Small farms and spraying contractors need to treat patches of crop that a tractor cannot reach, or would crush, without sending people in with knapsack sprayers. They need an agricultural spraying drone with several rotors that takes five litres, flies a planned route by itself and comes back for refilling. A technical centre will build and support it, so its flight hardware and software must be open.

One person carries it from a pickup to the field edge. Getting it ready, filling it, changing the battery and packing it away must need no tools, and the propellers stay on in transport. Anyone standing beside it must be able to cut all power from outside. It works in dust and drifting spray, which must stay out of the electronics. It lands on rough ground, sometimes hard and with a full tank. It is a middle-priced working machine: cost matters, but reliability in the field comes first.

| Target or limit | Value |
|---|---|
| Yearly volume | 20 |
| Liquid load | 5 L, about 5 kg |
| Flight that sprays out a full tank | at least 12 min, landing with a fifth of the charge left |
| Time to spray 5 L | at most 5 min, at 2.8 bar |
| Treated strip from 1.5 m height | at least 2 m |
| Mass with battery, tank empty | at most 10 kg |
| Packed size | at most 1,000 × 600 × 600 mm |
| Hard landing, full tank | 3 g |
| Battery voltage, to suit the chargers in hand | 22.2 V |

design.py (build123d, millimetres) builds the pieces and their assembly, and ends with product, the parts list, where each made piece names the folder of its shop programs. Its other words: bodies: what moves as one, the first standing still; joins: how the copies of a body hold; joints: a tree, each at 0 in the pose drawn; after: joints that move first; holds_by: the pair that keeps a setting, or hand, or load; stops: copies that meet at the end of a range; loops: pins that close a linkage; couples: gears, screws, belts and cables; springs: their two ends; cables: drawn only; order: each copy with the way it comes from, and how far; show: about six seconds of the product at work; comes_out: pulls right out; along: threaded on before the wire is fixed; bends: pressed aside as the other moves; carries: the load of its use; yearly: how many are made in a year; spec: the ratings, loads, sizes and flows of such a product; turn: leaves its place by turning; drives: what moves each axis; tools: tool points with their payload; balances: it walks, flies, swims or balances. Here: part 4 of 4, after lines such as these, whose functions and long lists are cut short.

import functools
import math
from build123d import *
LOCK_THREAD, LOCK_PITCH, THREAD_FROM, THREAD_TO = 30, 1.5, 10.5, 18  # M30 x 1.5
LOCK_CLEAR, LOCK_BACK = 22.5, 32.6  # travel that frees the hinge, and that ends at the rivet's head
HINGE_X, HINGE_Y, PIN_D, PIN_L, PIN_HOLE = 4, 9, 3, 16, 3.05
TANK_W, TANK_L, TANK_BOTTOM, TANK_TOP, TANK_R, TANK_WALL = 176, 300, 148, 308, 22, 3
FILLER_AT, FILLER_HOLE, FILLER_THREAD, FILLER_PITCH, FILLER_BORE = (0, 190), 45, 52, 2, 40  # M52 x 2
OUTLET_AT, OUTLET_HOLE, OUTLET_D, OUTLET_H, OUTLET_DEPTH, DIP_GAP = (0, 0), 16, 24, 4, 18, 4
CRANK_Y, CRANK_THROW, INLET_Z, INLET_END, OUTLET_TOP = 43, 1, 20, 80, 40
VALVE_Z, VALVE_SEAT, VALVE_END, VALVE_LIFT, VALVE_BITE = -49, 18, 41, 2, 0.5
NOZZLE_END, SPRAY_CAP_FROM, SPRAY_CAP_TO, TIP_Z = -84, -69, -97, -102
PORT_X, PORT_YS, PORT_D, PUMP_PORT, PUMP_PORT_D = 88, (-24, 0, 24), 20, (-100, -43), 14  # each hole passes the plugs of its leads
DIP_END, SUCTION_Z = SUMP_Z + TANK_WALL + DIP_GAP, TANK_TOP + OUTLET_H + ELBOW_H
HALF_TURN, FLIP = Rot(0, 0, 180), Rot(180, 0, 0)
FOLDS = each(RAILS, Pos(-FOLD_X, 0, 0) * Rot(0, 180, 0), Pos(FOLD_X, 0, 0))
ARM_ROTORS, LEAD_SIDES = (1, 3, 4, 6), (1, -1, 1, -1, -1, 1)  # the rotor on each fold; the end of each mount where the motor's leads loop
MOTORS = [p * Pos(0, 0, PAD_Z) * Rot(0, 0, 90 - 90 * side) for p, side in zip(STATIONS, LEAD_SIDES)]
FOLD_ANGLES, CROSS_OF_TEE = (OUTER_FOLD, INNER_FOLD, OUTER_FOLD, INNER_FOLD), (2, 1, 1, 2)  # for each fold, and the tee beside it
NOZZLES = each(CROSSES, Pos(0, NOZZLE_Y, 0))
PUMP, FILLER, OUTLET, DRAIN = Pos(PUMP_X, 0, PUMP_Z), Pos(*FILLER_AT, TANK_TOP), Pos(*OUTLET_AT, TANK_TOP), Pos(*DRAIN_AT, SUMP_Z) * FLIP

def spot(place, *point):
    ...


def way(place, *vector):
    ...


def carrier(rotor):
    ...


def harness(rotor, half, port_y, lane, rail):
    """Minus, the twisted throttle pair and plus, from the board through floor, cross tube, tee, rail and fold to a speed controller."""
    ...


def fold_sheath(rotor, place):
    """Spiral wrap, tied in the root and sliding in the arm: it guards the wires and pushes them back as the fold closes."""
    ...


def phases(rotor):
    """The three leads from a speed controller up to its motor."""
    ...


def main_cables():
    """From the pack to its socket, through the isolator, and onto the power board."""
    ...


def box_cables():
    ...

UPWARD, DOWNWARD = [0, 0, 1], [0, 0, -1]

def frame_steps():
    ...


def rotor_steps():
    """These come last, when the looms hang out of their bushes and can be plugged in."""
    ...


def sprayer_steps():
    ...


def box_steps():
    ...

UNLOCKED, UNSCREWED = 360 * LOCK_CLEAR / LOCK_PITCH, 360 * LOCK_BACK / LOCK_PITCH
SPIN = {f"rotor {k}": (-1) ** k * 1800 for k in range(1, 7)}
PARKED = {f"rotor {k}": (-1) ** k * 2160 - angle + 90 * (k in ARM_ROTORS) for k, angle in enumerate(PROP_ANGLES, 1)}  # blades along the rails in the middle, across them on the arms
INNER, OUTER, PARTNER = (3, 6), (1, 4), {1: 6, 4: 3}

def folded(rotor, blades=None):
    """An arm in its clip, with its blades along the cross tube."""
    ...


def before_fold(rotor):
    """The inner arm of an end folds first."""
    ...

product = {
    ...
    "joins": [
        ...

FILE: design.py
        *[[f"Controller tape-{k}", other, "glue"] for k in range(1, 7) for other in (f"Speed controller-{k}", f"Mount half-{2 * k}")],
        # These sit on double-sided tape, and peel off to be changed
        ["Autopilot-1", "Autopilot plate-1", "glue"], ["Telemetry radio-1", "Box-1", "glue"], ["Main fuse-1", "Battery-1", "glue"],
        ["Radio receiver-1", "Box-1", "glue"], ["Battery pad-1", "Shelf-1", "glue"], ["Satellite receiver-1", "Antenna platform-1", "glue"],
    ],

    # The propellers are turned by hand to lie along the cross tubes as the arms fold, and each arm is pushed into its clip, which lets go at about 20 N.
    # A lock sleeve turns and slides on the root and is drawn by the tip's thread; it leaves that after five turns and is then slid back without turning
    "joints": [
        *[j for k, (r, place) in enumerate(zip(ARM_ROTORS, FOLDS), 1) for j in (
            {"name": f"lock {r}", "type": "turn-slide", "on": "frame", "moves": f"lock {r}", "at": spot(place, 0, 0, 0), "axis": way(place, -1, 0, 0),
             "range": {"slide": [0, LOCK_BACK], "turn": [0, UNSCREWED]}, "holds_by": [f"Lock ring-{k}", f"Lock sleeve-{k}"]},
            {"name": f"fold {r}", "type": "hinge", "on": "frame", "moves": f"arm {r}", "at": spot(place, HINGE_X, HINGE_Y, 0), "axis": way(place, 0, 0, 1), "range": [0, FOLD_ANGLES[k - 1]],
             "after": before_fold(r), "holds_by": [f"Arm clip-{k}", f"Arm tube-{k}"]})],
        *[{"name": f"rotor {k}", "type": "hinge", "on": carrier(k), "moves": f"rotor {k}", "at": spot(place, 0, 0, 0), "axis": UPWARD} for k, place in enumerate(MOTORS, 1)],
        {"name": "pump", "type": "hinge", "on": "frame", "moves": "pump rotor", "at": spot(PUMP, 0, 0, 0), "axis": [0, 1, 0]},
        {"name": "pump stroke", "type": "slide", "on": "frame", "moves": "pump diaphragm", "at": spot(PUMP, 0, CRANK_Y, 15), "axis": UPWARD, "range": [-CRANK_THROW, CRANK_THROW]},
        *[{"name": f"valve {k}", "type": "slide", "on": "frame", "moves": f"valve {k}", "at": spot(place, 0, VALVE_SEAT, VALVE_Z), "axis": way(place, 0, 1, 0), "range": [0, VALVE_LIFT], "holds_by": "load"}
          for k, place in enumerate(NOZZLES, 1)],
        {"name": "filler cap", "type": "screw", "on": "frame", "moves": "filler cap", "at": spot(FILLER, 0, 0, 0), "axis": UPWARD, "pitch": FILLER_PITCH, "range": [0, 2160], "comes_out": True},
    ],
    "couples": [{"follows": f"lock {r}.slide", "drive": f"lock {r}.turn", "ratio": LOCK_PITCH / 360, "between": [f"Lock sleeve-{k}", f"Fold tip-{k}"]} for k, r in enumerate(ARM_ROTORS, 1)],
    "loops": [{"type": "slot", "between": ["pump diaphragm", "pump rotor"], "at": spot(PUMP, CRANK_THROW, CRANK_Y, 0), "axis": [0, 1, 0], "along": [1, 0, 0]}],
    "stops": [{"joint": joint, "at": at, "between": [f"{p}-{k}" for p in pair]} for k, r in enumerate(ARM_ROTORS, 1) for joint, at, *pair in (
        (f"fold {r}", 0, "Fold tip", "Fold root"), (f"fold {r}", FOLD_ANGLES[k - 1], "Arm tube", "Arm clip"),
        (f"lock {r}.slide", 0, "Lock sleeve", "Fold root"), (f"lock {r}.slide", LOCK_BACK, "Lock sleeve", "Root rivet"))],
    "bends": [[f"Arm clip-{k}", f"Arm tube-{k}"] for k in range(1, 5)],
    "springs": [{"copy": f"Valve spring-{k}", "from": [f"valve {k}", spot(place, 0, VALVE_SEAT + 3, VALVE_Z)], "to": ["frame", spot(place, 0, VALVE_END - 3, VALVE_Z)]} for k, place in enumerate(NOZZLES, 1)],
    # Rails: 22.2 V from the pack (90 A in a laden hover, 213 A at the motors' peak) by 8 AWG wires through the 150 A fuse on the pack, the battery's QS10 socket and the isolator key to the power board.
    # There a 40 A fuse feeds each speed controller, and a 7 A fuse the pump board, whose pump (5 A) and 5 V 3 A converter (1.5 A) have a fuse each, so that a faulty pump leaves the autopilot running.
    # Each motor: three leads (16 AWG, bullet plugs) from its 40 A speed controller. Each controller: plus and minus (16 AWG) from an XT60 socket, and a twisted
    # pair of throttle and signal ground from a PH2 socket to its opto-isolated input; the throttles reach the autopilot by the XH8 lead.
    # Pump: 1.3 A, 3.1 A stalled, chopped from the pack by a MOSFET at the duty that the autopilot's pulse asks (XH4 lead, with 5 V and the pack's voltage); about 1,600 rpm give the two tips
    # their 1.14 l/min at 2.8 bar, and the bypass valve opens if they clog. Satellite receiver, radios and arming button plug into the autopilot.
    # The arming button has the autopilot cut all throttle and pump outputs; the isolator key, outside on the left wall, cuts all power. There are no brakes and no encoders.
    # Each loom is made up on the bench and drawn in from its cross tube's bush, small plugs first, by a cord that is laid in as the frame is bonded. A lead of several signals is drawn as one cable
    "cables": [
        *[c for half, rotors in ((Pos(), (2, 3, 4)), (HALF_TURN, (5, 6, 1)))
          for rotor, port_y, run in zip(rotors, PORT_YS, ((-2.2, -1), (2.2, -1), (6, 1))) for c in harness(rotor, half, port_y, *run)],
        *[c for k in range(1, 7) for c in phases(k)], *[fold_sheath(r, place) for r, place in zip(ARM_ROTORS, FOLDS)], *main_cables(), *box_cables(),
    ],
    # A laden hover asks 22 N, 0.49 N m and 4,950 rpm of each rotor; 20 A in the windings give 0.55 N m, and full throttle 41 N
    "drives": [*[{"joint": f"rotor {k}", "by": [f"Motor stator-{k}", f"Motor bell-{k}"], "rated": 0.55, "peak": 0.9, "speed": 39000, "brake": False} for k in range(1, 7)],
               {"joint": "pump", "by": ["Pump motor-1", "Pump rotor-1"], "rated": 0.06, "peak": 0.15, "speed": 21000, "brake": False}],
    "tools": [{"on": "Tank-1", "at": [0, 0, (TANK_BOTTOM + TANK_TOP) / 2], "payload_kg": 5}],
    "balances": True,
    "carries": [{"on": ["Tank-1"], "newtons": 50}],
    "order": frame_steps() + sprayer_steps() + box_steps() + rotor_steps(),
    "show": [
        {"move": {**SPIN, "pump": 1080, "valve 1": VALVE_LIFT, "valve 2": VALVE_LIFT}, "seconds": 2.6, "steady": True},
        {"move": {**PARKED, "valve 1": 0, "valve 2": 0}, "seconds": 0.6},
        {"move": {f"lock {r}.turn": UNLOCKED for r in ARM_ROTORS}, "seconds": 0.3},
        *[{"move": {joint: value for r in arms for joint, value in folded(r, PARKED[f"rotor {r}"]).items()}, "seconds": 0.8} for arms in (INNER, OUTER)],
        *[{"move": {joint: value for r in arms for joint, value in ((f"fold {r}", 0), (f"rotor {r}", PARKED[f"rotor {r}"]))}, "seconds": 0.6} for arms in (OUTER, INNER)],
        {"move": {f"lock {r}.turn": 0 for r in ARM_ROTORS}, "seconds": 0.3},
    ],
    "spec": {
        "grams": 7500,
        "volts": 22.2,
        "loads": [{"on": "Motor base-3", "newtons": 41, "way": UPWARD, "at": spot(MOTORS[2], 0, 0, 0)}, {"on": "Tank-1", "newtons": 150, "way": DOWNWARD}],  # full thrust; a full tank landed at 3 g
        "flows": [{"of": "water", "bar": 2.8, "in": [*OUTLET_AT, DIP_END + 5], "out": spot(place, 0, 0, TIP_Z + 8), "open": {f"valve {k}": VALVE_LIFT}, "shut": {f"valve {k}": 0}, "bore": 1}
                  for k, place in enumerate(NOZZLES, 1)],
    },
}
